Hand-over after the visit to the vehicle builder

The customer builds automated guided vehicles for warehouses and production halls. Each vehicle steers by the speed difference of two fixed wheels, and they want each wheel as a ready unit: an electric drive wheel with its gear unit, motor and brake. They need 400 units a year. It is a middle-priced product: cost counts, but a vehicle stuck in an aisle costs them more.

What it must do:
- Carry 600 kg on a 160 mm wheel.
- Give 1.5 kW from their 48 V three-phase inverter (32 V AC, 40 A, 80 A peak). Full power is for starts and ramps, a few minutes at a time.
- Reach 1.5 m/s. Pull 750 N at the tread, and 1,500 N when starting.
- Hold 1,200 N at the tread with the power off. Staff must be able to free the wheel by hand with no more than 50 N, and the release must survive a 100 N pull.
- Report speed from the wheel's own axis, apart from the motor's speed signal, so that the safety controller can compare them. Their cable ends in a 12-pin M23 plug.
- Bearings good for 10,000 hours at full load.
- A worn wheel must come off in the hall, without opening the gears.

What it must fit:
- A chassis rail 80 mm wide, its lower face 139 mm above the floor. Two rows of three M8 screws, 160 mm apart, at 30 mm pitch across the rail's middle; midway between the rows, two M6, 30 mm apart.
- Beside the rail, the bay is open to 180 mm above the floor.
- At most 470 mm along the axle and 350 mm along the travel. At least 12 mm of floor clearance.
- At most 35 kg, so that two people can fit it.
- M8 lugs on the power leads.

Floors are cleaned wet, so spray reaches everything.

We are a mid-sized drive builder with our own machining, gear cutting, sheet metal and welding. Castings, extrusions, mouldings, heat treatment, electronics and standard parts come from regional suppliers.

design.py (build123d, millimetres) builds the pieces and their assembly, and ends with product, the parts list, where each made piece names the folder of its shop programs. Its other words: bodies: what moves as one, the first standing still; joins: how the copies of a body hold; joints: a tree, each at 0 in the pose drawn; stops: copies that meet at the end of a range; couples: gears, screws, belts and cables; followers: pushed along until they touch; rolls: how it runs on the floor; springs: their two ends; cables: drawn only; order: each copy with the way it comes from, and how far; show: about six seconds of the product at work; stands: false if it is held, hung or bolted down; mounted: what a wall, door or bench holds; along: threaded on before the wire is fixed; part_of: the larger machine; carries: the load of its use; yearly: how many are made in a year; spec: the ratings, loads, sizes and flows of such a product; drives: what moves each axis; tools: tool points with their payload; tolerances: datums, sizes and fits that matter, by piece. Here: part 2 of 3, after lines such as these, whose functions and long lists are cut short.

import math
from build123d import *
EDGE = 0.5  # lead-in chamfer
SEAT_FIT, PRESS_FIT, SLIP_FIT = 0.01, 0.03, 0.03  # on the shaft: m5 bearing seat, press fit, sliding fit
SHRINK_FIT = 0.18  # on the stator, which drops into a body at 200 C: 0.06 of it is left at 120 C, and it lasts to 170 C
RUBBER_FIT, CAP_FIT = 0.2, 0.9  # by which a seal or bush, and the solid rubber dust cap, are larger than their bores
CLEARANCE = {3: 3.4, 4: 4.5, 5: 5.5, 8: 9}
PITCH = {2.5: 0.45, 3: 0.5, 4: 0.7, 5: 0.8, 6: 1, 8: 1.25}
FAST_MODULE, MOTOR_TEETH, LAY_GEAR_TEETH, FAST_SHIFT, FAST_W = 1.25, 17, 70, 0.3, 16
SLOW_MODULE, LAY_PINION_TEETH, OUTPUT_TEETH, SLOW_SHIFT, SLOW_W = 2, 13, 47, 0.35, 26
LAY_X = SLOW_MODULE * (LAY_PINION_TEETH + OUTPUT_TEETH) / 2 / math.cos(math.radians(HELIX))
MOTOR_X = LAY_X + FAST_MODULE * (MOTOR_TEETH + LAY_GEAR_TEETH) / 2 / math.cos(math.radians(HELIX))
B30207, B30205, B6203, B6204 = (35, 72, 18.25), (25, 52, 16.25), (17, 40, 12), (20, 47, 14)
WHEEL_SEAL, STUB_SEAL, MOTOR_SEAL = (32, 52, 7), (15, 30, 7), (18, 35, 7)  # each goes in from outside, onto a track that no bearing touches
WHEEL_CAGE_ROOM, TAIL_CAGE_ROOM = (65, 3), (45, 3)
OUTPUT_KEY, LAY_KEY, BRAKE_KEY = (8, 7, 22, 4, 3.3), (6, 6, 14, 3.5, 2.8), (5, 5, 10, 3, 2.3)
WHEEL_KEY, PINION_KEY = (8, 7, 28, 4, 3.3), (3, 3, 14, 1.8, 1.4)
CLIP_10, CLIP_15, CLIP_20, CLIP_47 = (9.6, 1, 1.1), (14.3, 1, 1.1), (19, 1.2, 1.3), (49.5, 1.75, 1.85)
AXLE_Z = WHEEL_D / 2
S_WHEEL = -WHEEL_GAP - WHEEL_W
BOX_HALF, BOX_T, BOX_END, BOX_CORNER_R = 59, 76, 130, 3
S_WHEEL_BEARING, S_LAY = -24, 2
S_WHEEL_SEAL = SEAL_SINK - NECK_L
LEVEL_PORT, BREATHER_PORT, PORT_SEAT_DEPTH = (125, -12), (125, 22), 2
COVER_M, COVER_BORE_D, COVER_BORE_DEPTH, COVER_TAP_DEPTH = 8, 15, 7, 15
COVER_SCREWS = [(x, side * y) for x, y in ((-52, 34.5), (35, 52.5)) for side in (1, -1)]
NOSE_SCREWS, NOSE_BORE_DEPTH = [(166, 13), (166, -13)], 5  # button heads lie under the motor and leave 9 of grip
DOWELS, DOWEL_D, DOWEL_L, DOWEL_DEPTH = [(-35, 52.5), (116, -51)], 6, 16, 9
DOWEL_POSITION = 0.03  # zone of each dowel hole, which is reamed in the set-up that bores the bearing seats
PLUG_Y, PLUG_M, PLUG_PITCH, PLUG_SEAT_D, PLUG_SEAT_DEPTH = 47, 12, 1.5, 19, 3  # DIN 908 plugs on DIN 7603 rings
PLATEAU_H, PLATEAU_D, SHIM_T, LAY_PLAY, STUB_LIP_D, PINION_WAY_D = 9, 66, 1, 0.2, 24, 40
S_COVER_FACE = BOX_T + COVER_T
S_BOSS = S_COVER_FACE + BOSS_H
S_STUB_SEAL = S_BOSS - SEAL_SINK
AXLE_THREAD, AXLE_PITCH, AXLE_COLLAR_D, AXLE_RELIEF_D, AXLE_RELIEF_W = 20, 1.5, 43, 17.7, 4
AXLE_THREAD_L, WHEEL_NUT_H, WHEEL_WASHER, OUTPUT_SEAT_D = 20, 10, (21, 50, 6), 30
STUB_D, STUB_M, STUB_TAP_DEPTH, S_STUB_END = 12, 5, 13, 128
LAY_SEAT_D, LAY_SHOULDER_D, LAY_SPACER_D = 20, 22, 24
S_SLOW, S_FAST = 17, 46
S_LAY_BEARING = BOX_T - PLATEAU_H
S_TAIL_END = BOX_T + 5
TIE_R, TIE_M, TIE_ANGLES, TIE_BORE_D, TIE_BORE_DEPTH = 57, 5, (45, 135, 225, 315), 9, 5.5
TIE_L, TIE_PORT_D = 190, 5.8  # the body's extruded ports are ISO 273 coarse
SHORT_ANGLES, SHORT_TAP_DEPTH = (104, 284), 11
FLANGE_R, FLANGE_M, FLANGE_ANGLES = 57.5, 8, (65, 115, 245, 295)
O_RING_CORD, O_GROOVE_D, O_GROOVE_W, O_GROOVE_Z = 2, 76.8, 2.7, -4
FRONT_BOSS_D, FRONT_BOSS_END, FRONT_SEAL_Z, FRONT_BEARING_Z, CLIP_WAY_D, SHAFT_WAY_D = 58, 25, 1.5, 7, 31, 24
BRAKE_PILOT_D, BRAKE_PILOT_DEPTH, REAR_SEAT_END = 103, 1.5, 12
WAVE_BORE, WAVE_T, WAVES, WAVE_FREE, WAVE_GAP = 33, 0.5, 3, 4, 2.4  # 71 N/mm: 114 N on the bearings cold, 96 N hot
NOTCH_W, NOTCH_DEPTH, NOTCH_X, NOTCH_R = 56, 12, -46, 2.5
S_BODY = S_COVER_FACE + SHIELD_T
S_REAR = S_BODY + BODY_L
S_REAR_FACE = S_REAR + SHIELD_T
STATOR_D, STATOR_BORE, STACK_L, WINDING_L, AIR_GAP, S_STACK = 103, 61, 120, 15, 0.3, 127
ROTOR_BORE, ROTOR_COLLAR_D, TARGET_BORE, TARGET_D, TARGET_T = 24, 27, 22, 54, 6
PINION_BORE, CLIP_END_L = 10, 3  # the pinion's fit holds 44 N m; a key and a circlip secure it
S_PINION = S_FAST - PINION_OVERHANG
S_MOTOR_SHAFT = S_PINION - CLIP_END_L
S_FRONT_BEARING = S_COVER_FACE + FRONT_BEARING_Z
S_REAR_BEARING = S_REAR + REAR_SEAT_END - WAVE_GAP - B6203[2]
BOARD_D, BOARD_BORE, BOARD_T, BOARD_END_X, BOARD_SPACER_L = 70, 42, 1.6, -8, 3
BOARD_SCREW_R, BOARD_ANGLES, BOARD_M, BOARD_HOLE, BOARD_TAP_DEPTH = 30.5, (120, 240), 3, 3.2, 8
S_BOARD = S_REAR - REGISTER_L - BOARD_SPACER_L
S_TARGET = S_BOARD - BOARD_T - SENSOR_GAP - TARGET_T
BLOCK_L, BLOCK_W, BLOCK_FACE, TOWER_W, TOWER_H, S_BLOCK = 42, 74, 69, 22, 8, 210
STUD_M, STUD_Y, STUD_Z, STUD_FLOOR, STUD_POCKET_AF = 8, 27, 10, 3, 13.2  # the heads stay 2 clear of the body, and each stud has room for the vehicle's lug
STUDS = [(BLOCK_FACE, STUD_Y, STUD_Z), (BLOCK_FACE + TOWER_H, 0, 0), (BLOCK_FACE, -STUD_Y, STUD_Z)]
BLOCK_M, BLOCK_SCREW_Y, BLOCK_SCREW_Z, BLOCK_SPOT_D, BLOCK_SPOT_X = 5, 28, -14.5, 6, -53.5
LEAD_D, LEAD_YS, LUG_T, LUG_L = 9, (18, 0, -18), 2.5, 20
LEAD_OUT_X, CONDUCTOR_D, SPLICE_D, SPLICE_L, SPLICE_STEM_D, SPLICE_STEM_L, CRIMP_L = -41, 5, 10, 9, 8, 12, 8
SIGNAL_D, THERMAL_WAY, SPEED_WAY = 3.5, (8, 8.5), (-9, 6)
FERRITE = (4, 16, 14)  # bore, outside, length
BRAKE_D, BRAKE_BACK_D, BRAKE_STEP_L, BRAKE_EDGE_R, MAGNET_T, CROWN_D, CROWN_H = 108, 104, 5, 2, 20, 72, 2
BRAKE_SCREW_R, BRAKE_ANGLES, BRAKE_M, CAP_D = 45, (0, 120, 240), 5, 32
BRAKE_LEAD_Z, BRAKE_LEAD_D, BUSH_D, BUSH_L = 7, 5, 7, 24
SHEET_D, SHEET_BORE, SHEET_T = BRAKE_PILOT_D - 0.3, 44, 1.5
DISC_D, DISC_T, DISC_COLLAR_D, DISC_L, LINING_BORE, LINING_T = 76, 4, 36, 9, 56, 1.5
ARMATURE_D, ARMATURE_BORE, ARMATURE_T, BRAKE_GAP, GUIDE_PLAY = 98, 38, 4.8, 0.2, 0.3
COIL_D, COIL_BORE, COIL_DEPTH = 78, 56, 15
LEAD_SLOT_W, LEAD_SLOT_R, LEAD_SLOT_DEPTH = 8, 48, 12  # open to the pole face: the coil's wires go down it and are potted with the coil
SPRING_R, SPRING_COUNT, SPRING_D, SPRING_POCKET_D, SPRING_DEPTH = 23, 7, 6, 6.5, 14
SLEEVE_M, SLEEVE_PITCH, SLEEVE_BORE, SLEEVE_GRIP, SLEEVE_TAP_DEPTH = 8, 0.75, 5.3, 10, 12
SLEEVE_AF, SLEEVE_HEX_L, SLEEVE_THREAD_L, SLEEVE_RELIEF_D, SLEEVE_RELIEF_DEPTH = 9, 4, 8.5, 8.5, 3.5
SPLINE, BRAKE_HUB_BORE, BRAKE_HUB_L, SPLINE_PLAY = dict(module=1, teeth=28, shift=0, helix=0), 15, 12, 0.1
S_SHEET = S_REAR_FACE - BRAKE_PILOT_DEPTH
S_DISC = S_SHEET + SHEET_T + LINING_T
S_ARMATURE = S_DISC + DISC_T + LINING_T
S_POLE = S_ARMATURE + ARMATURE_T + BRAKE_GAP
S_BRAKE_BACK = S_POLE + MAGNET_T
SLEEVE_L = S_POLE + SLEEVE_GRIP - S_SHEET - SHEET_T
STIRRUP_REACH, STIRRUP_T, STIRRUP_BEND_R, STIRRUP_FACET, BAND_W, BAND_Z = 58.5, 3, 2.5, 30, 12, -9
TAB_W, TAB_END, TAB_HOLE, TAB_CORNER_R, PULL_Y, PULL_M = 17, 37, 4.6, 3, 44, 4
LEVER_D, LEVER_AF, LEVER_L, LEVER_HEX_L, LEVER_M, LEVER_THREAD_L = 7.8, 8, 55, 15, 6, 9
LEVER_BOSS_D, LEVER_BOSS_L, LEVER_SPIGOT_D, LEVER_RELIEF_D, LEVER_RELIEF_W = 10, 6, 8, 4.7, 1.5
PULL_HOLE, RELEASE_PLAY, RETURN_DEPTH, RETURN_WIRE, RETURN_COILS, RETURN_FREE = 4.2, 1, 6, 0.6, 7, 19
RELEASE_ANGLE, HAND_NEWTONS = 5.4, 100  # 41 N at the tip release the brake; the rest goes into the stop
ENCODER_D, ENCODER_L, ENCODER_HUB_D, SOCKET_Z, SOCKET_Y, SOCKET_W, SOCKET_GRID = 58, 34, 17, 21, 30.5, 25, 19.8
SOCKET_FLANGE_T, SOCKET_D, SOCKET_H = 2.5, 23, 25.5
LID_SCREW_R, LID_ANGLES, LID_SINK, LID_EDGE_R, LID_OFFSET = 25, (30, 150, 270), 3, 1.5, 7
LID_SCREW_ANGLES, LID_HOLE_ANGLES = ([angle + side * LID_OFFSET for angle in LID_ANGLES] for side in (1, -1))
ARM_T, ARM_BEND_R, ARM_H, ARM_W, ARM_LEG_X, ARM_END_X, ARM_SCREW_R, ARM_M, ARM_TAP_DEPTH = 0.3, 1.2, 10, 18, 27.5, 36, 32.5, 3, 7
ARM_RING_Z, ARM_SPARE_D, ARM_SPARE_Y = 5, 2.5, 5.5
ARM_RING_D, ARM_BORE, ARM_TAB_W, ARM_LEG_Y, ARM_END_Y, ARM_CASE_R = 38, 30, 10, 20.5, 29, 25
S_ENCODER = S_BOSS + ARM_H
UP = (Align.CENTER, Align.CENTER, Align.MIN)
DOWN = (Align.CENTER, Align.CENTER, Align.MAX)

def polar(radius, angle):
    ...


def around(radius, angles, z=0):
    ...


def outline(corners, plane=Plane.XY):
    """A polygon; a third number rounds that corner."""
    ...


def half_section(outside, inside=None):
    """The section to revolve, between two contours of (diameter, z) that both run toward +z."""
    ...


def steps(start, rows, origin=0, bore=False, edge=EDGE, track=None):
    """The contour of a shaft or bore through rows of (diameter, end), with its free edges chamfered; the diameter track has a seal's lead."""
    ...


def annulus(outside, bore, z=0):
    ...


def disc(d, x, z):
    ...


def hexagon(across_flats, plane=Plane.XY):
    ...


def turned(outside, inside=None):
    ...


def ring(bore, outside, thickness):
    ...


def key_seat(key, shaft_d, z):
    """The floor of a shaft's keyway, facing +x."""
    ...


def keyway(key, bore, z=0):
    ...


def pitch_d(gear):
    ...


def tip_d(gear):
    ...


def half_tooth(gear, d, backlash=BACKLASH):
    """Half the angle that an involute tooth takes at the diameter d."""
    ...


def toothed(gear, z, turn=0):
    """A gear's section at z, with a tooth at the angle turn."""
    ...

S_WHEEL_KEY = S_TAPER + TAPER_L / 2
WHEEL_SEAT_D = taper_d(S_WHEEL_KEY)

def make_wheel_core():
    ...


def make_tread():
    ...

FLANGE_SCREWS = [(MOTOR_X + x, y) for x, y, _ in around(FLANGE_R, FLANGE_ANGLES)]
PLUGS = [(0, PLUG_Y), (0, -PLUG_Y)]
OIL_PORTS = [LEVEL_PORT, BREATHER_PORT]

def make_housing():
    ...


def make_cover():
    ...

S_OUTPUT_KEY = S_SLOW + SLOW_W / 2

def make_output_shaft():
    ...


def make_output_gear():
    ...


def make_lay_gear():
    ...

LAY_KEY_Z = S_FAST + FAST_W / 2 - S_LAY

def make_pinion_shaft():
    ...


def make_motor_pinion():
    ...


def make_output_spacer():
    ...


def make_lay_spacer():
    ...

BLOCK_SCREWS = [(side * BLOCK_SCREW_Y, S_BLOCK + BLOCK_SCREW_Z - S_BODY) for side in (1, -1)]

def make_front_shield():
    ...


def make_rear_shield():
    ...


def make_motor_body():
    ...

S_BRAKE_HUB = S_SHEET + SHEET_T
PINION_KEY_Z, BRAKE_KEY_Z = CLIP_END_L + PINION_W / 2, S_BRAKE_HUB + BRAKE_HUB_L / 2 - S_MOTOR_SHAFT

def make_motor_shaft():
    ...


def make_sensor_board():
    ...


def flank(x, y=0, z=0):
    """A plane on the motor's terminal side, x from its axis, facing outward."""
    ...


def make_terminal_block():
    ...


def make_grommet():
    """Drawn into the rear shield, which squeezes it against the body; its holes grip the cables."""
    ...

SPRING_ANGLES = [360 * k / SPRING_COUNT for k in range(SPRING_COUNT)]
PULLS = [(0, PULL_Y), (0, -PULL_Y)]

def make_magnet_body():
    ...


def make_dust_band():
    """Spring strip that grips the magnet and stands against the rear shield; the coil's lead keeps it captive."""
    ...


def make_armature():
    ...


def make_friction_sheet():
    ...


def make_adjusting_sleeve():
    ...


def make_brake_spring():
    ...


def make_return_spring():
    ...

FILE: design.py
def make_stirrup():
    inner, outer_r = STIRRUP_REACH - STIRRUP_T, STIRRUP_BEND_R + STIRRUP_T
    bends = [STIRRUP_FACET * (k + 0.5) - 90 for k in range(180 // STIRRUP_FACET)]

    def bow(reach, radius):
        corner_r = reach / math.cos(math.radians(STIRRUP_FACET / 2))
        return [(-TAB_W / 2, -reach), *[(*polar(corner_r, angle), radius) for angle in bends], (-TAB_W / 2, reach)]

    with BuildPart() as stirrup:
        extrude(outline(bow(STIRRUP_REACH, outer_r) + bow(inner, STIRRUP_BEND_R)[::-1], Plane.XY.offset(BAND_Z)), BAND_W / 2, both=True)
        tab = [(STIRRUP_REACH, BAND_Z), (STIRRUP_REACH, STIRRUP_T, outer_r), (TAB_END, STIRRUP_T), (TAB_END, 0), (inner, 0, STIRRUP_BEND_R), (inner, BAND_Z)]
        for side in (1, -1):
            extrude(outline([(side * y, *rest) for y, *rest in tab], Plane.YZ), TAB_W / 2, both=True)
        fillet([e for e in stirrup.edges().filter_by(Axis.Z) if math.isclose(abs(e.center().Y), TAB_END)], TAB_CORNER_R)
        fillet(stirrup.edges().filter_by(Axis.Y).group_by(Axis.Z)[0].group_by(Axis.X)[0], TAB_CORNER_R)
        with Locations(*[(x, y, STIRRUP_T) for x, y in PULLS]):
            Hole(TAB_HOLE / 2, STIRRUP_T)
        with Locations(Location((STIRRUP_REACH, 0, BAND_Z), (0, 90, 0))):
            Hole(LEVER_SPIGOT_D / 2, STIRRUP_T)
    return stirrup.part


LEVER = steps(0, [(LEVER_M, LEVER_THREAD_L), (LEVER_D, LEVER_L - LEVER_HEX_L), (LEVER_AF + 1.3, LEVER_L)], edge=0.4)
LEVER_BOSS = (steps(-STIRRUP_T, [(LEVER_SPIGOT_D - 0.1, 0), (LEVER_BOSS_D, LEVER_BOSS_L)], edge=0.3), [(LEVER_M, -STIRRUP_T), (LEVER_M, LEVER_BOSS_L)])


def make_lever_boss():
    return turned(*LEVER_BOSS)


def make_lever():
    with BuildPart() as lever:
        revolve(half_section(LEVER), Axis.Z)
        extrude(hexagon(LEVER_AF), LEVER_L, mode=Mode.INTERSECT)
        extrude(annulus(LEVER_M, LEVER_RELIEF_D, LEVER_THREAD_L), -LEVER_RELIEF_W, mode=Mode.SUBTRACT)
    return lever.part


# Encoder mounting

def arm_strip(end, leg, foot, way, plane):
    """The section through two feet at the height foot, their legs and the ring between them; way is 1 if the legs rise to the ring."""
    inner_r, outer_r = ARM_BEND_R, ARM_BEND_R + ARM_T
    near, far = (ARM_RING_Z - ARM_T, ARM_RING_Z)[::way]
    inside = [(end, foot), (leg, foot, outer_r), (leg, near, inner_r)]
    outside = [(leg + ARM_T, far, outer_r), (leg + ARM_T, foot + way * ARM_T, inner_r), (end, foot + way * ARM_T)]
    return outline(outside + inside + [(-x, *rest) for x, *rest in reversed(outside + inside)], plane)


def make_torque_arm():
    with BuildPart() as arm:
        extrude(arm_strip(ARM_END_X, ARM_LEG_X, 0, 1, Plane.XZ), ARM_W / 2, both=True)
        extrude(arm_strip(ARM_END_Y, ARM_LEG_Y, ARM_H, -1, Plane.YZ), ARM_TAB_W / 2, both=True)
        extrude(disc(ARM_RING_D, 0, ARM_RING_Z), -ARM_T)
        with Locations((0, 0, ARM_H)):
            Hole(ARM_BORE / 2)
            with Locations(*around(ARM_CASE_R, (90, 270)), *around(ARM_SCREW_R, (0, 180))):
                Hole(CLEARANCE[ARM_M] / 2)
            with GridLocations(2 * ARM_SCREW_R, 2 * ARM_SPARE_Y, 2, 2):
                Hole(ARM_SPARE_D / 2)
    return arm.part


# Bought parts

CAP_HEADS = {2.5: (4.5, 2), 3: (5.5, 2.5), 4: (7, 3), 5: (8.5, 4), 8: (13, 6)}  # ISO 4762: head, socket
BUTTON_HEADS = {8: (14, 4.4, 7.9, 5)}  # ISO 7380: head, height, radius of the dome, socket
ACROSS_FLATS = {4: 7, 5: 8, 8: 13, 12: 17, 20: 30}
WASHERS = {4: (4.3, 9, 0.8), 5: (5.3, 10, 1), 8: (8.4, 16, 1.6)}  # ISO 7089
NUT_M8_H, COPPER_RING, PLUG_RING = 6.8, (5.2, 9, 1), (12.2, 17, 1.5)


def shank(d, length):
    return [(d - 2 * EDGE, -length), (d, EDGE - length), (d, 0)]


def cap_screw(d, length):
    head, socket = CAP_HEADS[d]
    with BuildPart() as screw:
        revolve(half_section(shank(d, length) + [(head, 0), (head, 0.9 * d), (0.9 * head, d)]), Axis.Z)
        extrude(hexagon(socket, Plane.XY.offset(d)), -0.55 * d, mode=Mode.SUBTRACT)
    return screw.part


def button_screw(d, length):
    head, height, dome_r, socket = BUTTON_HEADS[d]
    with BuildPart() as screw:
        Cylinder(head / 2, height, align=UP)
        with Locations((0, 0, height + EDGE - dome_r)):
            Sphere(dome_r, mode=Mode.INTERSECT)
        revolve(half_section(shank(d, length)), Axis.Z)
        extrude(hexagon(socket, Plane.XY.offset(height)), -0.6 * height, mode=Mode.SUBTRACT)
    return screw.part


def pan_screw(d, length, head, height):
    with BuildPart() as screw:
        revolve(half_section(shank(d, length) + [(head, 0), (head, height, height / 2)]), Axis.Z)
        with Locations((0, 0, height)), PolarLocations(0, 2, angular_range=180):
            Box(head / 2, 0.6, height, mode=Mode.SUBTRACT)
    return screw.part


def hex_head(d, height):
    flats = ACROSS_FLATS[d]
    with BuildPart() as head:
        extrude(hexagon(flats), height)
        revolve(half_section([(0.98 * flats, 0), (1.16 * flats, d / 10), (1.16 * flats, height - d / 10), (0.98 * flats, height)]), Axis.Z, mode=Mode.INTERSECT)
    return head.part


def hex_bolt(d, length, head_h):
    with BuildPart() as bolt:
        add(hex_head(d, head_h))
        revolve(half_section(shank(d, length)), Axis.Z)
    return bolt.part


def hex_nut(d, height):
    with BuildPart() as nut:
        add(hex_head(d, height))
        Hole(d / 2)
    return nut.part


def make_oil_plug():
    with BuildPart() as plug:
        revolve(half_section(shank(PLUG_M, 12) + [(17, 0), (17, 2.5), (16, 3)]), Axis.Z)
        extrude(hexagon(6, Plane.XY.offset(3)), -7, mode=Mode.SUBTRACT)
    return plug.part


def make_breather():
    with BuildPart() as breather:
        add(hex_bolt(PLUG_M, 8, 6))
        revolve(half_section([(9, 6), (9, 7), (14, 7), (14, 12, 2)]), Axis.Z)
        with Locations(Location((0, 0, -8), (180, 0, 0))):
            Hole(2, 12)
    return breather.part


def parallel_key(key):
    with BuildPart() as piece:
        extrude(key_seat(key, 2 * key[3], 0), key[1])
    return piece.part


def make_brake_hub():
    with BuildPart() as hub:
        extrude(toothed(SPLINE, 0), BRAKE_HUB_L)
        revolve(half_section(steps(0, [(BRAKE_HUB_BORE, BRAKE_HUB_L)], bore=True, edge=0.3)), Axis.Z, mode=Mode.SUBTRACT)
        extrude(keyway(BRAKE_KEY, BRAKE_HUB_BORE), BRAKE_HUB_L, mode=Mode.SUBTRACT)
    return hub.part


DISC = steps(0, [(DISC_D, DISC_T), (DISC_COLLAR_D, DISC_L)], edge=0.3)
SPLINE_BORE = pitch_d(SPLINE) - 1.5 * SPLINE["module"]


def spline_corners():
    """The disc's inner teeth, which slide on the hub."""
    flank_ds = [SPLINE_BORE, pitch_d(SPLINE), pitch_d(SPLINE) + SPLINE["module"], tip_d(SPLINE) + 4 * SPLINE_PLAY]
    return [polar(d / 2, 360 * k / SPLINE["teeth"] + side * half_tooth(SPLINE, d, -SPLINE_PLAY))
            for k in range(SPLINE["teeth"]) for side in (-1, 1) for d in flank_ds[::-side]]


def make_brake_disc():
    with BuildPart() as carrier:
        revolve(half_section(DISC), Axis.Z)
        extrude(outline(spline_corners()), DISC_L, mode=Mode.SUBTRACT)
    return carrier.part


def make_brake_lining():
    return ring(LINING_BORE, DISC_D - 1, LINING_T)


def circlip(clip, other_d):
    """Open at +y, with two eyes; other_d is its free edge."""
    with BuildPart() as piece:
        with BuildSketch():
            add(annulus(max(clip[0], other_d), min(clip[0], other_d)))
            Rectangle(2, clip[0], align=(Align.CENTER, Align.MIN), mode=Mode.SUBTRACT)
            with Locations(*around((clip[0] + other_d) / 4, (75, 105))):
                Circle(0.6, mode=Mode.SUBTRACT)
        extrude(amount=clip[1])
    return piece.part


def ball_bearing(size, shoulder_d):
    """Inner ring with its raceway, and outer ring with its seals, cage and balls."""
    bore, outside, width = size
    land, ball_r, pitch_r = outside - (shoulder_d - bore), 0.13 * (outside - bore), (outside + bore) / 4
    with BuildPart() as inner:
        revolve(half_section([(shoulder_d, 0), (shoulder_d, width)], steps(0, [(bore, width)], bore=True)), Axis.Z)
        with Locations((0, 0, width / 2)):
            Torus(pitch_r, ball_r + 0.02, mode=Mode.SUBTRACT)
    with BuildPart() as outer:
        revolve(half_section(steps(0, [(outside, width)]), [(land, 0), (land, width)]), Axis.Z)
        for z, thickness in ((0.3, 1.5), (width / 4, width / 2), (width - 1.8, 1.5)):
            extrude(annulus(land, shoulder_d + 0.1, z), thickness)
        with Locations((0, 0, width / 2)), PolarLocations(pitch_r, 8):
            Sphere(ball_r)
    return inner.part, outer.part


def taper_bearing(size, cone_w, cup_w):
    """Cone with its rollers, and cup; the cup's back is at z = 0."""
    bore, outside, width = size
    slope, front, roller_r = 14, width - cone_w, (outside - bore) / 9

    def race(z):
        return outside - 4 - 2 * (cup_w - z) * math.tan(math.radians(slope))

    middle, under = (front + cup_w) / 2 + EDGE, 3.8 * roller_r
    with BuildPart() as cone:
        track = [(race(front) - under, front), (race(cup_w + 1) - under, cup_w + 1), (race(cup_w + 1) - under, width)]
        revolve(half_section(track, steps(front, [(bore, width)], bore=True, edge=1)), Axis.Z)
        with Locations((0, 0, middle)), PolarLocations(race(middle) / 2 - roller_r / math.cos(math.radians(slope)) - 0.02, 16):
            Cylinder(roller_r, 0.7 * cup_w, rotation=(0, slope, 0))
    return cone.part, turned(steps(0, [(outside, cup_w)]), [(race(0), 0), (race(cup_w), cup_w)])


def lip_seal(size):
    """Closed at z = 0, the lip toward +z."""
    bore, outside, width = size
    return turned(steps(0, [(outside + RUBBER_FIT, width)]) + [(outside - 3, width), (outside - 3, 1.5), (bore + 5, 1.5), (bore + 4, width - 1)],
                  [(bore + 2, 0), (bore, width - 2.5), (bore, width - 2), (bore + 1.5, width - 1)])


def make_o_ring():
    with BuildPart() as o_ring:
        Torus((O_GROOVE_D + O_RING_CORD) / 2, O_RING_CORD / 2)
    return o_ring.part


def make_wave_spring():
    """Squeezed from WAVE_FREE to WAVE_GAP, and drawn 0.2 into the bearing that it presses."""
    rise = WAVE_GAP + 0.2 - WAVE_T
    with BuildPart() as spring:
        rims = [Edge.make_spline([(*polar(d / 2, angle), rise * math.sin(math.radians(WAVES * angle / 2)) ** 2) for angle in range(0, 360, 10)], periodic=True)
                for d in (WAVE_BORE, B6203[1] - 0.5)]
        add(Solid.extrude(Face.make_surface_from_curves(*rims), (0, 0, WAVE_T)))
    return spring.part


S_LEADS = S_REAR + NOTCH_DEPTH / 2


def stator_slots():
    with BuildSketch() as sketch, PolarLocations(STATOR_BORE / 2 + 7.5, 36):
        Rectangle(13, 3)
    return sketch.sketch


def make_stator():
    with BuildPart() as stator:
        revolve(half_section(steps(0, [(STATOR_D + SHRINK_FIT, STACK_L)]), [(STATOR_BORE, 0), (STATOR_BORE, STACK_L)]), Axis.Z)
        extrude(stator_slots(), STACK_L, mode=Mode.SUBTRACT)
    return stator.part


def make_winding():
    inner, outer = STATOR_BORE + 1.5, STATOR_D - 8
    with BuildPart() as winding:
        extrude(stator_slots(), STACK_L)
        for root, crown in ((0, -WINDING_L), (STACK_L, STACK_L + WINDING_L)):
            revolve(half_section([(outer, root), (outer, crown, 5)], [(inner, root), (inner, crown, 5)]), Axis.Z)
        with Locations(*[(LEAD_OUT_X, y, STACK_L + 5) for y in LEAD_YS]):
            Cylinder(CONDUCTOR_D / 2, S_LEADS - SPLICE_STEM_L + CRIMP_L - S_STACK - STACK_L - 5, align=UP)
    return winding.part


def make_lead_splice():
    """One barrel along x for the lead and one along z for the winding's wires, in a 180 C insulating boot."""
    with BuildPart() as splice:
        Cylinder(SPLICE_D / 2, SPLICE_L, rotation=(0, 90, 0))
        Cylinder(SPLICE_STEM_D / 2, SPLICE_STEM_L, align=DOWN)
        with Locations(flank(SPLICE_L / 2).location, Location((0, 0, -SPLICE_STEM_L), (180, 0, 0))):
            Hole(CONDUCTOR_D / 2, CRIMP_L)
    return splice.part


def make_rotor():
    d = STATOR_BORE - 2 * AIR_GAP
    with BuildPart() as rotor:
        revolve(half_section([(d, 0), (d, STACK_L)], steps(0, [(ROTOR_BORE, STACK_L)], bore=True)), Axis.Z)
        extrude(annulus(d - 2, 36), -8)
        extrude(annulus(d - 2, 36, STACK_L), 8)
    return rotor.part


def make_temperature_sensor():
    with BuildPart() as sensor:
        Box(5, 7, 4, align=UP)
        fillet(sensor.edges().filter_by(Axis.Z), 1.5)
    return sensor.part


def make_lug():
    with BuildPart() as lug:
        with BuildSketch():
            Circle(7.5)
            Rectangle(11, 10, align=(Align.MIN, Align.CENTER))
            Circle(WASHERS[STUD_M][0] / 2, mode=Mode.SUBTRACT)
        extrude(amount=LUG_T)
        mouth = Plane((LUG_L, 0, LUG_T / 2), (0, 1, 0), (1, 0, 0))
        extrude(hexagon(LEAD_D + 1.5, mouth.offset(-3)), 12 - LUG_L)
        with Locations(mouth):
            Cylinder(LEAD_D / 2 + 1, 3, align=DOWN)
            Hole(LEAD_D / 2, 8)
    return lug.part


def make_encoder_case():
    with BuildPart() as case:
        revolve(half_section([(ENCODER_D, 0), (ENCODER_D, ENCODER_L, LID_EDGE_R)]), Axis.Z)
        half = SOCKET_W / 2 + 0.5
        extrude(outline([(-half - 6, 20), (half + 6, 20), (half, SOCKET_Y), (-half, SOCKET_Y)], Plane.XY.offset(ENCODER_L)), -2 * half)
        with BuildSketch(Plane.XY.offset(ENCODER_L)), PolarLocations(ENCODER_D / 2, len(LID_ANGLES), LID_ANGLES[0]):
            RectangleRounded(14.5, 14, 3)
        extrude(amount=-LID_SINK, mode=Mode.SUBTRACT)
        extrude(annulus(29, 27.5, ENCODER_L), -0.5, mode=Mode.SUBTRACT)
        with Locations((0, 0, ENCODER_L)):
            CounterBoreHole(ENCODER_HUB_D / 2 + 0.05, 10.5, 1)
        with Locations(*around(LID_SCREW_R, LID_SCREW_ANGLES + LID_HOLE_ANGLES, ENCODER_L - LID_SINK), *around(ARM_CASE_R, (90, 270))):
            Hole(ARM_M / 2, 8)
        with Locations(Location((0, SOCKET_Y, SOCKET_Z), (-90, 0, 0))), GridLocations(SOCKET_GRID, SOCKET_GRID, 2, 2):
            Hole(1.25, 7)
    return case.part


def make_encoder_hub():
    floor, seat = S_STUB_END - S_ENCODER, ENCODER_L + 1 - STUB_M
    return turned(steps(-3, [(ENCODER_HUB_D, ENCODER_L + 1)]), steps(-3, [(STUB_D, floor), (CLEARANCE[STUB_M], seat), (9.5, ENCODER_L + 1)], bore=True, edge=0.3))


def make_encoder_socket():
    with BuildPart() as socket:
        with BuildSketch():
            RectangleRounded(SOCKET_W, SOCKET_W, 2)
            with GridLocations(SOCKET_GRID, SOCKET_GRID, 2, 2):
                Circle(1.35, mode=Mode.SUBTRACT)
        extrude(amount=SOCKET_FLANGE_T)
        revolve(half_section(steps(1, [(SOCKET_D - 2, 7), (SOCKET_D, SOCKET_H)])), Axis.Z)
        with Locations((0, 0, SOCKET_H)):
            Hole(SOCKET_D / 2 - 1.5, 14)
    return socket.part


def make_socket_pins():
    with BuildPart() as pins:
        Cylinder((SOCKET_D + PRESS_FIT) / 2 - 1.5, 2, align=UP)
        for radius, count in ((6.5, 9), (2.5, 3)):
            with PolarLocations(radius, count):
                Cylinder(0.6, 13, align=UP)
    return pins.part


SPEED_PLUG_L, THERMAL_PLUG_L = 24, 35


def make_speed_plug():
    with BuildPart() as plug:
        with BuildSketch():
            RectangleRounded(28, 12, 5)
        extrude(amount=SPEED_PLUG_L - 8)
        with BuildSketch(Plane.XY.offset(SPEED_PLUG_L)):
            RectangleRounded(31, 14, 6)
        extrude(amount=-8)
        with Locations((0, 6, 4)), GridLocations(9, 0, 3, 1):
            Box(2, 2, 12, align=UP)
        with Locations((0, -7, SPEED_PLUG_L)):
            Box(4, 2, 8, align=DOWN)
        with BuildSketch(Plane.XY.offset(SPEED_PLUG_L)):
            SlotOverall(25, 8)
        extrude(amount=-5, mode=Mode.SUBTRACT)
        Hole(SIGNAL_D / 2, 4)
    return plug.part


def make_speed_plug_insert():
    with BuildPart() as insert:
        with BuildSketch():
            SlotOverall(25 + PRESS_FIT, 8 + PRESS_FIT)
            with GridLocations(6, 0, 4, 1):
                Rectangle(2, 1.5, mode=Mode.SUBTRACT)
        extrude(amount=5)
    return insert.part


def make_thermal_plug():
    with BuildPart() as plug:
        with BuildSketch():
            RectangleRounded(9, 15, 4)
        extrude(amount=THERMAL_PLUG_L - 14)
        with BuildSketch(Plane.XY.offset(THERMAL_PLUG_L)):
            RectangleRounded(12, 18, 5)
        extrude(amount=-14)
        with BuildSketch(Plane.XY.offset(THERMAL_PLUG_L)):
            RectangleRounded(9.5, 15.5, 4)
            with GridLocations(0, 6, 1, 2):
                Rectangle(0.8, 1.5, mode=Mode.SUBTRACT)
        extrude(amount=-12, mode=Mode.SUBTRACT)
        Hole(SIGNAL_D / 2, 4)
    return plug.part


def make_cable_bush():
    grip = BRAKE_D / 2 - LEAD_SLOT_R
    return turned([(BUSH_D + RUBBER_FIT, 0), (BUSH_D + RUBBER_FIT, grip + BUSH_L / 4), (BRAKE_LEAD_D + 1, grip + BUSH_L)], [(BRAKE_LEAD_D, 0), (BRAKE_LEAD_D, grip + BUSH_L)])


def make_dust_cap():
    return turned(steps(0, [(CAP_D + CAP_FIT, 7)], edge=0.7), [(CAP_D - 4, 0), (CAP_D - 4, 5), (0, 5), (0, 7)])


# Places in the product

def spot(x, y, station):
    return [x, -station, AXLE_Z + y]


def on_axle(station, x=0, y=0):
    return Location(spot(x, y, station), (90, 0, 0))


def on_lay(station, x=0):
    return on_axle(station, LAY_X + x)


def on_motor(station, x=0, y=0):
    return on_axle(station, MOTOR_X + x, y)


def on_studs(height):
    return [on_motor(S_BLOCK) * flank(face + height, y, z).location for face, y, z in STUDS]


BACK = Rot(180, 0, 0)
LUG_SEAT = WASHERS[STUD_M][2] + NUT_M8_H
S_PULL_WASHER = S_ARMATURE - RELEASE_PLAY - WASHERS[PULL_M][2]
S_TAB = S_BRAKE_BACK + STIRRUP_T
SOCKET_PLACE = on_axle(S_ENCODER + SOCKET_Z, 0, SOCKET_Y) * Rot(-90, 0, 0)
LEVER_PLACE = on_motor(S_BRAKE_BACK + BAND_Z, STIRRUP_REACH) * Rot(0, 90, 0)
THERMAL_PLUG_PLACE = on_motor(288, -102, 5) * Rot(0, -90, 0)
SPEED_PLUG_WAY = Vector(*polar(1, 230), math.tan(math.radians(18))).normalized()
SPEED_PLUG_PLACE = Plane(spot(MOTOR_X - 76, -49, 296), (*polar(1, 320), 0), SPEED_PLUG_WAY).location
FERRITE_WAY = Vector(0, -1, -2).normalized()
FERRITE_PLACE = Plane(spot(MOTOR_X - 64, -33, 263), (1, 0, 0), FERRITE_WAY).location

if __name__ == "__main__":
    wheel_cone, wheel_cup = taper_bearing(B30207, 17, 15)
    tail_cone, tail_cup = taper_bearing(B30205, 15, 13)
    inner_6203, outer_6203 = ball_bearing(B6203, 24.4)
    inner_6204, outer_6204 = ball_bearing(B6204, 28.6)
    places_6203 = [on_lay(S_LAY), on_lay(S_LAY_BEARING), on_motor(S_REAR_BEARING)]
    brake_screws = [polar(BRAKE_SCREW_R, angle) for angle in BRAKE_ANGLES]
    board_screws = [polar(BOARD_SCREW_R, angle) for angle in BOARD_ANGLES]
    ports = [on_axle(S_COVER_FACE - PLUG_SEAT_DEPTH, *at) for at in PLUGS] + [on_axle(PORT_SEAT_DEPTH, *at) * BACK for at in OIL_PORTS]
    assembly = Compound(children=[
        on_axle(0) * make_housing(),  # Housing-1
        on_axle(BOX_T) * make_cover(),  # Cover-1
        *[on_axle(S_COVER_FACE - COVER_BORE_DEPTH, *at) * cap_screw(COVER_M, 20) for at in COVER_SCREWS],  # Cover screw
        *[on_axle(S_COVER_FACE - NOSE_BORE_DEPTH, *at) * button_screw(COVER_M, 20) for at in NOSE_SCREWS],  # Nose screw
        *[on_axle(BOX_T - DOWEL_DEPTH, *at) * turned(steps(0, [(DOWEL_D + SEAT_FIT, DOWEL_L)])) for at in DOWELS],  # Dowel
        *[place * ring(*PLUG_RING) for place in ports],  # Plug washer
        *[place * Pos(0, 0, PLUG_RING[2]) * make_oil_plug() for place in ports[:-1]],  # Oil plug
        ports[-1] * Pos(0, 0, PLUG_RING[2]) * make_breather(),  # Breather-1
        on_axle(S_WHEEL_SEAL) * lip_seal(WHEEL_SEAL),  # Wheel seal-1
        on_axle(S_STUB_SEAL) * BACK * lip_seal(STUB_SEAL),  # Stub seal-1
        on_axle(S_WHEEL_BEARING) * wheel_cup,  # Wheel bearing cup-1
        on_axle(S_WHEEL_BEARING) * wheel_cone,  # Wheel bearing cone-1
        on_axle(S_TAIL_END) * BACK * tail_cup,  # Tail bearing cup-1
        on_axle(S_TAIL_END) * BACK * tail_cone,  # Tail bearing cone-1
        on_axle(S_TAIL_END) * ring(TAIL_CAGE_ROOM[0], B30205[1] - 0.2, SHIM_T),  # Shim-1
        on_axle(0) * make_output_shaft(),  # Output shaft-1
        on_axle(S_WHEEL_KEY, WHEEL_SEAT_D / 2 - WHEEL_KEY[3]) * parallel_key(WHEEL_KEY),  # Wheel key-1
        on_axle(S_OUTPUT_KEY, OUTPUT_SEAT_D / 2 - OUTPUT_KEY[3]) * parallel_key(OUTPUT_KEY),  # Output key-1
        on_axle(S_SLOW) * make_output_gear(),  # Output gear-1
        on_axle(S_SLOW + SLOW_W) * make_output_spacer(),  # Output spacer-1
        on_axle(S_WHEEL) * make_wheel_core(),  # Wheel core-1
        on_axle(S_WHEEL) * make_tread(),  # Tread-1
        on_axle(S_WHEEL) * BACK * ring(*WHEEL_WASHER),  # Wheel washer-1
        on_axle(S_WHEEL - WHEEL_WASHER[2]) * BACK * hex_nut(AXLE_THREAD, WHEEL_NUT_H),  # Wheel nut-1
        on_lay(S_LAY) * make_pinion_shaft(),  # Pinion shaft-1
        on_lay(S_LAY + LAY_KEY_Z, LAY_SEAT_D / 2 - LAY_KEY[3]) * parallel_key(LAY_KEY),  # Lay key-1
        on_lay(S_FAST) * make_lay_gear(),  # Lay gear-1
        on_lay(S_FAST + FAST_W) * make_lay_spacer(),  # Lay spacer-1
        *[place * inner_6203 for place in places_6203],  # Bearing 6203 inner
        *[place * outer_6203 for place in places_6203],  # Bearing 6203 outer
        on_motor(S_COVER_FACE) * make_front_shield(),  # Front shield-1
        on_motor(S_COVER_FACE + O_GROOVE_Z + O_GROOVE_W / 2) * make_o_ring(),  # O-ring-1
        on_motor(S_COVER_FACE + FRONT_SEAL_Z) * BACK * lip_seal(MOTOR_SEAL),  # Motor seal-1
        on_motor(S_FRONT_BEARING) * inner_6204,  # Bearing 6204 inner-1
        on_motor(S_FRONT_BEARING) * outer_6204,  # Bearing 6204 outer-1
        on_motor(S_FRONT_BEARING + B6204[2]) * circlip(CLIP_47, 41),  # Bore circlip-1
        on_motor(S_FRONT_BEARING - CLIP_20[1]) * circlip(CLIP_20, 24.2),  # Shaft circlip-1
        *[on_axle(BOX_T, *at) * BACK * cap_screw(FLANGE_M, 25) for at in FLANGE_SCREWS],  # Flange screw
        on_motor(S_MOTOR_SHAFT) * make_motor_shaft(),  # Motor shaft-1
        on_motor(S_PINION) * make_motor_pinion(),  # Motor pinion-1
        on_motor(S_MOTOR_SHAFT + PINION_KEY_Z, PINION_BORE / 2 - PINION_KEY[3]) * parallel_key(PINION_KEY),  # Pinion key-1
        on_motor(S_PINION - CLIP_10[1]) * circlip(CLIP_10, 13.2),  # Pinion circlip-1
        on_motor(S_STACK) * make_rotor(),  # Rotor-1
        on_motor(S_TARGET) * ring(TARGET_BORE, TARGET_D, TARGET_T),  # Magnet ring-1
        on_motor(S_BODY) * make_motor_body(),  # Motor body-1
        on_motor(S_STACK) * make_stator(),  # Stator-1
        on_motor(S_STACK) * make_winding(),  # Winding-1
        *[on_motor(S_LEADS, LEAD_OUT_X, y) * make_lead_splice() for y in LEAD_YS],  # Lead splice
        on_motor(S_STACK + STACK_L + WINDING_L, -38, 10) * make_temperature_sensor(),  # Temperature sensor-1
        on_motor(S_REAR) * make_rear_shield(),  # Rear shield-1
        on_motor(S_REAR + REAR_SEAT_END) * BACK * make_wave_spring(),  # Wave spring-1
        on_motor(S_REAR) * make_grommet(),  # Grommet-1
        *[on_motor(S_REAR_FACE - TIE_BORE_DEPTH, *polar(TIE_R, angle)) * cap_screw(TIE_M, TIE_L) for angle in TIE_ANGLES],  # Tie screw
        *[on_motor(S_REAR_FACE - TIE_BORE_DEPTH, *polar(TIE_R, angle)) * cap_screw(TIE_M, 20) for angle in SHORT_ANGLES],  # Shield screw
        on_motor(S_BOARD) * BACK * make_sensor_board(),  # Sensor board-1
        *[on_motor(S_BOARD, *at) * ring(BOARD_HOLE, 6, BOARD_SPACER_L) for at in board_screws],  # Board spacer
        *[on_motor(S_BOARD - BOARD_T, *at) * BACK * pan_screw(BOARD_M, 10, 5.6, 2.4) for at in board_screws],  # Board screw
        on_motor(S_BLOCK) * make_terminal_block(),  # Terminal block-1
        *[on_motor(S_BODY) * flank(BLOCK_FACE, *at).location * ring(*WASHERS[BLOCK_M]) for at in BLOCK_SCREWS],  # Block washer
        *[on_motor(S_BODY) * flank(BLOCK_FACE + WASHERS[BLOCK_M][2], *at).location * cap_screw(BLOCK_M, 25) for at in BLOCK_SCREWS],  # Block screw
        *[place * BACK * hex_bolt(STUD_M, 25, 5.3) for place in on_studs(-STUD_FLOOR)],  # Terminal stud
        *[place * ring(*WASHERS[STUD_M]) for place in on_studs(0) + on_studs(LUG_SEAT + LUG_T)],  # Stud washer
        *[place * hex_nut(STUD_M, NUT_M8_H) for place in on_studs(WASHERS[STUD_M][2]) + on_studs(LUG_SEAT + LUG_T + WASHERS[STUD_M][2])],  # Stud nut
        *[place * make_lug() for place in on_studs(LUG_SEAT)],  # Cable lug

        THERMAL_PLUG_PLACE * make_thermal_plug(),  # Thermal plug-1
        FERRITE_PLACE * ring(*FERRITE),  # Ferrite sleeve-1
        SPEED_PLUG_PLACE * make_speed_plug(),  # Speed plug-1
        SPEED_PLUG_PLACE * Pos(0, 0, SPEED_PLUG_L - 5) * make_speed_plug_insert(),  # Speed plug insert-1
        on_motor(S_SHEET) * make_friction_sheet(),  # Friction sheet-1
        on_motor(S_MOTOR_SHAFT + BRAKE_KEY_Z, BRAKE_HUB_BORE / 2 - BRAKE_KEY[3]) * parallel_key(BRAKE_KEY),  # Brake key-1
        on_motor(S_BRAKE_HUB) * make_brake_hub(),  # Brake hub-1
        on_motor(S_BRAKE_HUB + BRAKE_HUB_L) * circlip(CLIP_15, 18.7),  # Hub circlip-1
        on_motor(S_DISC) * make_brake_disc(),  # Brake disc-1
        *[on_motor(s) * make_brake_lining() for s in (S_DISC - LINING_T, S_DISC + DISC_T)],  # Brake lining
        on_motor(S_ARMATURE) * make_armature(),  # Armature-1
        on_motor(S_POLE) * make_magnet_body(),  # Magnet body-1
        on_motor(S_POLE + EDGE) * ring(COIL_BORE + 0.2, COIL_D - 0.2, COIL_DEPTH - EDGE),  # Brake coil-1
        *[on_motor(S_POLE - BRAKE_GAP, *polar(SPRING_R, angle)) * make_brake_spring() for angle in SPRING_ANGLES],  # Brake spring
        *[on_motor(S_SHEET + SHEET_T, *at) * make_adjusting_sleeve() for at in brake_screws],  # Adjusting sleeve
        *[on_motor(S_BRAKE_BACK, *at) * ring(*COPPER_RING) for at in brake_screws],  # Copper washer
        *[on_motor(S_BRAKE_BACK + COPPER_RING[2], *at) * hex_bolt(BRAKE_M, 45, 3.5) for at in brake_screws],  # Brake screw
        on_motor(S_BRAKE_BACK + CROWN_H - 7) * make_dust_cap(),  # Dust cap-1
        on_motor(S_POLE) * flank(LEAD_SLOT_R, 0, BRAKE_LEAD_Z).location * make_cable_bush(),  # Cable bush-1
        on_motor(S_REAR_FACE) * make_dust_band(),  # Dust band-1
        on_motor(S_BRAKE_BACK) * make_stirrup(),  # Stirrup-1
        LEVER_PLACE * Pos(0, 0, LEVER_BOSS_L - LEVER_THREAD_L) * make_lever(),  # Lever-1
        LEVER_PLACE * make_lever_boss(),  # Lever boss-1
        *[on_motor(S_PULL_WASHER, *at) * BACK * hex_bolt(PULL_M, 35, 2.8) for at in PULLS],  # Release screw
        *[on_motor(s, *at) * ring(*WASHERS[PULL_M]) for s in (S_PULL_WASHER, S_TAB) for at in PULLS],  # Release washer
        *[on_motor(S_ARMATURE - RELEASE_PLAY, *at) * make_return_spring() for at in PULLS],  # Return spring
        *[on_motor(S_TAB + WASHERS[PULL_M][2], *at) * hex_nut(PULL_M, 3.2) for at in PULLS],  # Release nut
        on_axle(S_BOSS) * make_torque_arm(),  # Torque arm-1
        *[on_axle(S_BOSS + ARM_T, side * ARM_SCREW_R) * cap_screw(ARM_M, 6) for side in (1, -1)],  # Arm screw
        *[on_axle(S_ENCODER - ARM_T, 0, side * ARM_CASE_R) * BACK * cap_screw(ARM_M, 6) for side in (1, -1)],  # Arm screw
        on_axle(S_ENCODER) * make_encoder_case(),  # Encoder case-1
        on_axle(S_ENCODER) * make_encoder_hub(),  # Encoder hub-1
        on_axle(S_ENCODER + ENCODER_L + 1 - STUB_M) * cap_screw(STUB_M, 16),  # Encoder screw-1
        *[on_axle(S_ENCODER + ENCODER_L - LID_SINK, *polar(LID_SCREW_R, angle)) * pan_screw(ARM_M, 6, 5.6, 2.4) for angle in LID_SCREW_ANGLES],  # Case screw
        SOCKET_PLACE * make_encoder_socket(),  # Encoder socket-1
        SOCKET_PLACE * Pos(0, 0, SOCKET_H - 14) * make_socket_pins(),  # Socket pins-1
        *[SOCKET_PLACE * Pos(0, 0, SOCKET_FLANGE_T) * at * pan_screw(2.5, 8, 5, 2.1) for at in GridLocations(SOCKET_GRID, SOCKET_GRID, 2, 2)],  # Socket screw
    ])


def made(folder, material, finish, **more):
    return {"folder": folder, "material": material, "finish": finish, **more}


def bought(name, finish=None, material=None, grams=None, **more):
    return {key: value for key, value in dict(bought=name, finish=finish, material=material, grams=grams, **more).items() if value}


def thread(male, d, start, end, pitch=None):
    return {"male": male, "d": d, "pitch": pitch or PITCH[d], "from": list(start), "to": list(end)}


def dowelled(face_z, cup_d, cup_z, lay_z, hole_d, hole_z):
    """The datums of one half of the gearbox, and its dowel holes' size and position."""
    middle = B6203[2] / 2
    return {"datums": [[LAY_X, BOX_HALF - 5, face_z], [cup_d / 2, 0, cup_z + middle], [LAY_X + B6203[1] / 2, 0, lay_z + middle]],
            "features": [{"at": [x, y, hole_z], "d": hole_d, "size": "H7", "position": DOWEL_POSITION} for x, y in DOWELS]}


def copies(name, last, first=1):
    return [f"{name}-{k}" for k in range(first, last + 1)]


def put(names, way=None, travel=40, **more):
    return {"put": [names] if isinstance(names, str) else names, **({"from": way, "travel": travel} if way else {}), **more}


def via(x, y, station, way):
    """A point of a cable beside the motor's axis, and its direction as (x, y, station)."""
    return ["frame", spot(MOTOR_X + x, y, station), [way[0], -way[2], way[1]]]


WHEEL_SIDE, BRAKE_SIDE, AHEAD, BEHIND, ABOVE = [0, 1, 0], [0, -1, 0], [1, 0, 0], [-1, 0, 0], [0, 0, 1]
INWARD, OUTWARD, REARWARD = (1, 0, 0), (-1, 0, 0), (0, 0, 1)
PAINT, GEAR_STEEL, SHAFT_STEEL, FREE_STEEL = "#7d7376 paint", "case-hardening steel 16MnCr5", "alloy steel 42CrMo4", "free-cutting steel 11SMnPb30"
SHIELD_GREY = "#9c9a94 anodised aluminium"
MOTOR = "frameless induction motor 103 x 120, 4 poles, for a 48 V inverter, 1500 W, 4.8 Nm at 3000 rpm"  # short-time duty, no fan: the inverter derates by the KTY84
ENCODER = "hollow-shaft encoder 58 mm, 12 mm bore, 1024 lines, 24 V"
BRAKE_ROTOR = "spring brake rotor, size 08, 8 Nm, 76 x 7, splined, with moulded friction linings ground to thickness"
SOCKET, SPEED_PLUG = "M23 flange socket, 12 pins", "sealed connector, 4 pins, 6 mm pitch"
RATIO = OUTPUT_TEETH * LAY_GEAR_TEETH / (LAY_PINION_TEETH * MOTOR_TEETH)
MOTOR_NM, MOTOR_RPM, EFFICIENCY, WHEEL_LOAD_KG = 4.8, 3000, 0.95, 600
S_BRAKE_LEAD = S_POLE + BRAKE_LEAD_Z
PULL_NAMES = ("upper pull", "lower pull")

product = {
    "name": "Electric drive wheel with gear unit",
    "yearly": 400,
    "pieces": {
        "Housing": made("housing", "cast iron", PAINT),
        "Cover": made("cover", "cast iron", PAINT),
        "Wheel core": made("wheel_core", "ductile iron", "#2e2e2e paint"),
        "Tread": made("tread", "rubber", "#96503a plastic"),
        "Output shaft": made("output_shaft", SHAFT_STEEL, "steel"),
        "Output gear": made("output_gear", GEAR_STEEL, "steel"),
        "Output spacer": made("output_spacer", FREE_STEEL, "steel"),
        "Pinion shaft": made("pinion_shaft", GEAR_STEEL, "steel"),
        "Lay gear": made("lay_gear", GEAR_STEEL, "steel"),
        "Lay spacer": made("lay_spacer", FREE_STEEL, "steel"),
        "Motor pinion": made("motor_pinion", GEAR_STEEL, "steel"),
        "Motor shaft": made("motor_shaft", SHAFT_STEEL, "steel"),
        "Front shield": made("front_shield", "aluminium 6061-T6", SHIELD_GREY),
        "Motor body": made("motor_body", "aluminium 6063-T6", "#454543 anodised aluminium"),
        "Rear shield": made("rear_shield", "aluminium 6061-T6", SHIELD_GREY),
        "Sensor board": made("sensor_board", "FR4", "green plastic"),
        "Terminal block": made("terminal_block", "bakelite", "#262626 plastic"),
        "Grommet": made("grommet", "rubber NBR", "black rubber"),
        "Friction sheet": made("friction_sheet", "stainless steel 304", "stainless steel"),
        "Dust band": made("dust_band", "stainless spring steel 301", "#cfcfcb stainless steel", flexible=True),
        "Armature": made("armature", "mild steel S235", "zinc steel"),
        "Magnet body": made("magnet_body", "mild steel S235", "#cfccc2 zinc steel", threads=[
            thread(False, SLEEVE_M, (x, y, SLEEVE_RELIEF_DEPTH), (x, y, SLEEVE_TAP_DEPTH), SLEEVE_PITCH) for x, y, _ in around(BRAKE_SCREW_R, BRAKE_ANGLES)]),
        "Adjusting sleeve": made("adjusting_sleeve", FREE_STEEL, "zinc steel", threads=[
            thread(True, SLEEVE_M, (0, 0, SLEEVE_L - SLEEVE_THREAD_L), (0, 0, SLEEVE_L), SLEEVE_PITCH)]),
        "Brake spring": made("brake_spring", "spring steel", "steel"),
        "Return spring": made("return_spring", "spring steel", "steel"),
        "Stirrup": made("stirrup", "structural steel S355", "zinc steel"),
        "Lever boss": made("lever_boss", "mild steel S235", "zinc steel", threads=[thread(False, LEVER_M, (0, 0, LEVER_BOSS_L), (0, 0, -STIRRUP_T))]),
        "Lever": made("lever", SHAFT_STEEL, "zinc steel", threads=[thread(True, LEVER_M, (0, 0, 0), (0, 0, LEVER_THREAD_L - LEVER_RELIEF_W))]),
        "Torque arm": made("torque_arm", "stainless spring steel 301", "steel"),
        "Stator": bought(MOTOR, "steel", "steel", 3700),
        "Winding": bought(MOTOR, "copper", "copper", 1500),
        "Rotor": bought(MOTOR, "steel", "steel", 2050),
        "Temperature sensor": bought("KTY84 winding temperature sensor", "white plastic", "silicone", 1),
        "Magnet ring": bought("magnetic encoder ring 54 x 22 x 6, 64 poles, on a steel hub", "#303030 plastic", "steel", 70),
        "Brake disc": bought(BRAKE_ROTOR, "aluminium", "aluminium", 46),
        "Brake lining": bought(BRAKE_ROTOR, "#4a3c30 plastic", "friction compound", 6),
        "Brake hub": bought("splined hub for a size 08 brake rotor, bore 15, 12 long", "blackened steel", "steel C45", 40),
        "Lead splice": bought("insulated flag crimp splice 16 mm2, class H", "#d8d0b8 plastic", "copper", 5),
        "Breather": bought("pressure relief vent plug M12 x 1.5, 0.15 bar", "brass", "brass", 22, threads=[thread(True, PLUG_M, (0, 0, 0), (0, 0, -8), PLUG_PITCH)]),
        "Brake coil": bought("potted brake coil 24 V 25 W", "copper", "copper", 190),
        "Encoder case": bought(ENCODER, "#45437a paint", "aluminium", 230, threads=[
            *[thread(False, ARM_M, (x, y, z), (x, y, z - 8)) for x, y, z in around(LID_SCREW_R, LID_SCREW_ANGLES, ENCODER_L - LID_SINK)],
            *[thread(False, ARM_M, (x, y, 0), (x, y, 8)) for x, y, _ in around(ARM_CASE_R, (90, 270))],
            *[thread(False, 2.5, (a * SOCKET_GRID / 2, SOCKET_Y, SOCKET_Z + b * SOCKET_GRID / 2), (a * SOCKET_GRID / 2, SOCKET_Y - 7, SOCKET_Z + b * SOCKET_GRID / 2))
              for a in (1, -1) for b in (1, -1)]]),
        "Encoder hub": bought(ENCODER, "stainless steel", "stainless steel 304", 40),
        "Encoder socket": bought(SOCKET, "chrome", "brass", 35),
        "Socket pins": bought(SOCKET, "brass", "PBT-GF30", 5),
        "Speed plug": bought(SPEED_PLUG, "black plastic", "PA6", 7),
        "Speed plug insert": bought(SPEED_PLUG, "#c9c98a plastic", "PA6", 1),
        "Thermal plug": bought("sealed connector, 2 pins, 6 mm pitch", "black plastic", "PA6", 5),
        "Ferrite sleeve": bought("ferrite cable sleeve 16 x 4 x 14", "#3a3a38 plastic", "ferrite", 13),
        "Cable lug": bought("tinned tubular cable lug 16 mm2, M8", "zinc steel", "copper", 8),
        "Cable bush": bought("bend relief grommet 5 x 7 x 30", "#3a3a3a rubber", "rubber NBR", 1),
        "Dust cap": bought("rubber sealing plug for a 32 mm bore, 7 long", "black rubber", "rubber NBR", 6),
        "Wheel bearing cup": bought("tapered roller bearing 30207", "steel", "steel", 120),
        "Wheel bearing cone": bought("tapered roller bearing 30207", "steel", "steel", 210),
        "Tail bearing cup": bought("tapered roller bearing 30205", "steel", "steel", 55),
        "Tail bearing cone": bought("tapered roller bearing 30205", "steel", "steel", 95),
        "Bearing 6203 inner": bought("BEARING 6203"),
        "Bearing 6203 outer": bought("BEARING 6203"),
        "Bearing 6204 inner": bought("BEARING 6204"),
        "Bearing 6204 outer": bought("BEARING 6204"),
        "Wheel seal": bought("lip seal DIN 3760 32 x 52 x 7 NBR", "black rubber", "rubber NBR", 17),
        "Stub seal": bought("lip seal DIN 3760 15 x 30 x 7 NBR", "black rubber", "rubber NBR", 7),
        "Motor seal": bought("lip seal DIN 3760 18 x 35 x 7 FKM", "#5a3a2a rubber", "rubber FKM", 9),
        "O-ring": bought("O-ring 76 x 2 NBR", "black rubber", "rubber NBR", 1),
        "Shim": bought("bearing shim 45 x 52 x 1", "steel", "steel", 4),  # picked from 0.1 to 1.5 for 0 to 0.05 of end play, drawn at its nominal size
        "Wave spring": bought(f"wave spring washer 33 x 39.5 x {WAVE_T}, {WAVES} waves, free height {WAVE_FREE}, 114 N at {WAVE_GAP}", "blackened steel", "spring steel", 1.5, flexible=True),
        "Pinion circlip": bought("circlip DIN 471 10 x 1", "blackened steel", "spring steel", 0.3, flexible=True),
        "Bore circlip": bought("circlip DIN 472 47 x 1.75", "blackened steel", "spring steel", 7, flexible=True),
        "Shaft circlip": bought("circlip DIN 471 20 x 1.2", "blackened steel", "spring steel", 1.3, flexible=True),
        "Hub circlip": bought("circlip DIN 471 15 x 1", "blackened steel", "spring steel", 0.7, flexible=True),
        "Output key": bought("parallel key DIN 6885 A 8 x 7 x 22", "steel", "steel C45", 9),
        "Wheel key": bought("parallel key DIN 6885 A 8 x 7 x 28", "steel", "steel C45", 12),
        "Pinion key": bought("parallel key DIN 6885 A 3 x 3 x 14", "steel", "steel C45", 1),
        "Lay key": bought("parallel key DIN 6885 A 6 x 6 x 14", "steel", "steel C45", 4),
        "Brake key": bought("parallel key DIN 6885 A 5 x 5 x 10", "steel", "steel C45", 2),
        "Wheel nut": bought("all-metal self-locking thin nut M20 x 1.5", "zinc steel", "steel", 36, threads=[thread(False, AXLE_THREAD, (0, 0, 0), (0, 0, WHEEL_NUT_H), AXLE_PITCH)]),
        "Wheel washer": bought("hardened clamping washer DIN 6340 21 x 50 x 6", "zinc steel", "steel C45", 76),
        "Oil plug": bought("screw plug DIN 908 M12 x 1.5", "zinc steel", "steel", 14, threads=[thread(True, PLUG_M, (0, 0, 0), (0, 0, -12), PLUG_PITCH)]),
        "Plug washer": bought("sealing washer DIN 7603 12 x 17 x 1.5", "aluminium", "aluminium", 0.5),
        "Copper washer": bought("sealing washer DIN 7603 5 x 9 x 1", "copper", "copper", 0.4),
        "Board spacer": bought("nylon spacer 3.2 x 6 x 3", "white plastic", "PA6", 0.1),
        "Terminal stud": bought("ISO4017 M8x25", "brass", "brass"),
        "Tie screw": bought("motor tie screw M5 x 190, socket head, class 8.8", "zinc steel", "steel", 31, threads=[thread(True, TIE_M, (0, 0, 22 - TIE_L), (0, 0, -TIE_L))]),
        "Dowel": bought("ISO2338 6x16"),
        # A2-70 screws on the stainless torque arm and the brass socket, where zinc would be eaten in the wet.
        "Arm screw": bought("ISO4762 M3x6", "stainless steel", "stainless steel 304"),
        "Socket screw": bought("ISO7045 M2.5x8", "stainless steel", "stainless steel 304"),
        # Screws go in with medium thread locker; release screws are class 10.9; brake screws take 4 N m.
        **{name: bought(size, "zinc steel") for name, size in {
            "Cover screw": "ISO4762 M8x20", "Nose screw": "ISO7380 M8x20", "Flange screw": "ISO4762 M8x25", "Shield screw": "ISO4762 M5x20",
            "Block screw": "ISO4762 M5x25", "Encoder screw": "ISO4762 M5x16", "Release screw": "ISO4017 M4x35",
            "Brake screw": "ISO4017 M5x45", "Board screw": "ISO7045 M3x10", "Case screw": "ISO7045 M3x6",
            "Stud nut": "ISO4032 M8", "Release nut": "ISO4032 M4",
            "Stud washer": "ISO7089 M8", "Block washer": "ISO7089 M5", "Release washer": "ISO7089 M4"}.items()},
    },
    "bodies": {
        "frame": ["Housing-1"],
        "wheel": ["Output shaft-1", "Wheel key-1", "Output key-1", "Output gear-1", "Output spacer-1", "Wheel bearing cone-1", "Tail bearing cone-1",
                  "Wheel core-1", "Tread-1", "Wheel washer-1", "Wheel nut-1", "Encoder hub-1", "Encoder screw-1"],
        "lay shaft": ["Pinion shaft-1", "Lay key-1", "Lay gear-1", "Lay spacer-1", *copies("Bearing 6203 inner", 2)],
        # The brake disc turns with the rotor and also floats along the hub's teeth
        "rotor": ["Motor shaft-1", "Motor pinion-1", "Pinion key-1", "Pinion circlip-1", "Rotor-1", "Magnet ring-1", "Bearing 6204 inner-1", "Bearing 6203 inner-3",
                  "Shaft circlip-1", "Brake key-1", "Brake hub-1", "Hub circlip-1", "Brake disc-1", *copies("Brake lining", 2)],
        "lever": ["Stirrup-1", "Lever-1", "Lever boss-1"],
        **{name: [f"Release screw-{k}", f"Release washer-{k}", f"Release washer-{k + 2}", f"Release nut-{k}"] for k, name in enumerate(PULL_NAMES, 1)},
        "armature": ["Armature-1"],
    },
    "joins": [
        # Cover and housing meet on a film of anaerobic flange sealant, which is not drawn
        ["Tread-1", "Wheel core-1", "overmould"], ["Lever boss-1", "Stirrup-1", "weld"],
        *[[name, "Housing-1", "press"] for name in ("Wheel seal-1", "Wheel bearing cup-1", *copies("Dowel", 2))],
        ["Stub seal-1", "Cover-1", "press"],
        *[[name, "Output shaft-1", "press"] for name in ("Wheel bearing cone-1", "Tail bearing cone-1", "Output gear-1")],
        *[[name, "Pinion shaft-1", "press"] for name in ("Lay gear-1", *copies("Bearing 6203 inner", 2))],
        *[[name, "Motor shaft-1", "press"] for name in ("Motor pinion-1", "Rotor-1", "Bearing 6204 inner-1", "Bearing 6203 inner-3")],
        ["Magnet ring-1", "Motor shaft-1", "glue"],
        ["Motor seal-1", "Front shield-1", "press"], ["Temperature sensor-1", "Winding-1", "glue"],
        ["Stator-1", "Motor body-1", "press"],  # stator, rotor and gears are shrunk on warm
        *[[f"Release nut-{k}", f"Release screw-{k}", "glue"] for k in (1, 2)],  # thread locker, once the free travel is set
        *[[name, "Winding-1", "crimp"] for name in copies("Lead splice", 3)], ["Dust band-1", "Magnet body-1", "clamp"],
        ["Brake coil-1", "Magnet body-1", "glue"], ["Dust cap-1", "Magnet body-1", "press"], ["Cable bush-1", "Magnet body-1", "press"],
        ["Socket pins-1", "Encoder socket-1", "press"], ["Speed plug insert-1", "Speed plug-1", "press"],  # latched in as sold
    ],
    "joints": [
        {"name": "wheel", "type": "hinge", "on": "frame", "moves": "wheel", "at": spot(0, 0, 0), "axis": WHEEL_SIDE},
        {"name": "lay shaft", "type": "hinge", "on": "frame", "moves": "lay shaft", "at": spot(LAY_X, 0, S_FAST), "axis": WHEEL_SIDE},
        {"name": "rotor", "type": "hinge", "on": "frame", "moves": "rotor", "at": spot(MOTOR_X, 0, S_STACK), "axis": WHEEL_SIDE},
        # The stirrup has no pin: it rocks on one edge of its tabs, or on the other if it is pushed toward the motor
        {"name": "release", "type": "hinge", "on": "frame", "moves": "lever", "at": spot(MOTOR_X - TAB_W / 2, 0, S_BRAKE_BACK), "axis": [0, 0, -1], "range": [0, RELEASE_ANGLE]},
        *[{"name": name, "type": "slide", "on": "frame", "moves": name, "at": spot(MOTOR_X, y, S_POLE), "axis": BRAKE_SIDE, "range": [0, RELEASE_PLAY + BRAKE_GAP]}
          for name, (_, y) in zip(PULL_NAMES, PULLS)],
        {"name": "armature", "type": "slide", "on": "frame", "moves": "armature", "at": spot(MOTOR_X, 0, S_ARMATURE), "axis": BRAKE_SIDE, "range": [0, BRAKE_GAP]},
    ],
    "stops": [
        {"joint": "release", "at": 0, "between": ["Stirrup-1", "Magnet body-1"]},  # the return springs hold the tabs flat here
        {"joint": "armature", "at": 0, "between": ["Armature-1", "Brake lining-2"]},
        {"joint": "armature", "at": BRAKE_GAP, "between": ["Armature-1", "Magnet body-1"]},
    ],
    "couples": [
        {"follows": "lay shaft", "drive": "wheel", "ratio": -OUTPUT_TEETH / LAY_PINION_TEETH, "between": ["Pinion shaft-1", "Output gear-1"]},
        {"follows": "rotor", "drive": "lay shaft", "ratio": -LAY_GEAR_TEETH / MOTOR_TEETH, "between": ["Motor pinion-1", "Lay gear-1"]},
    ],
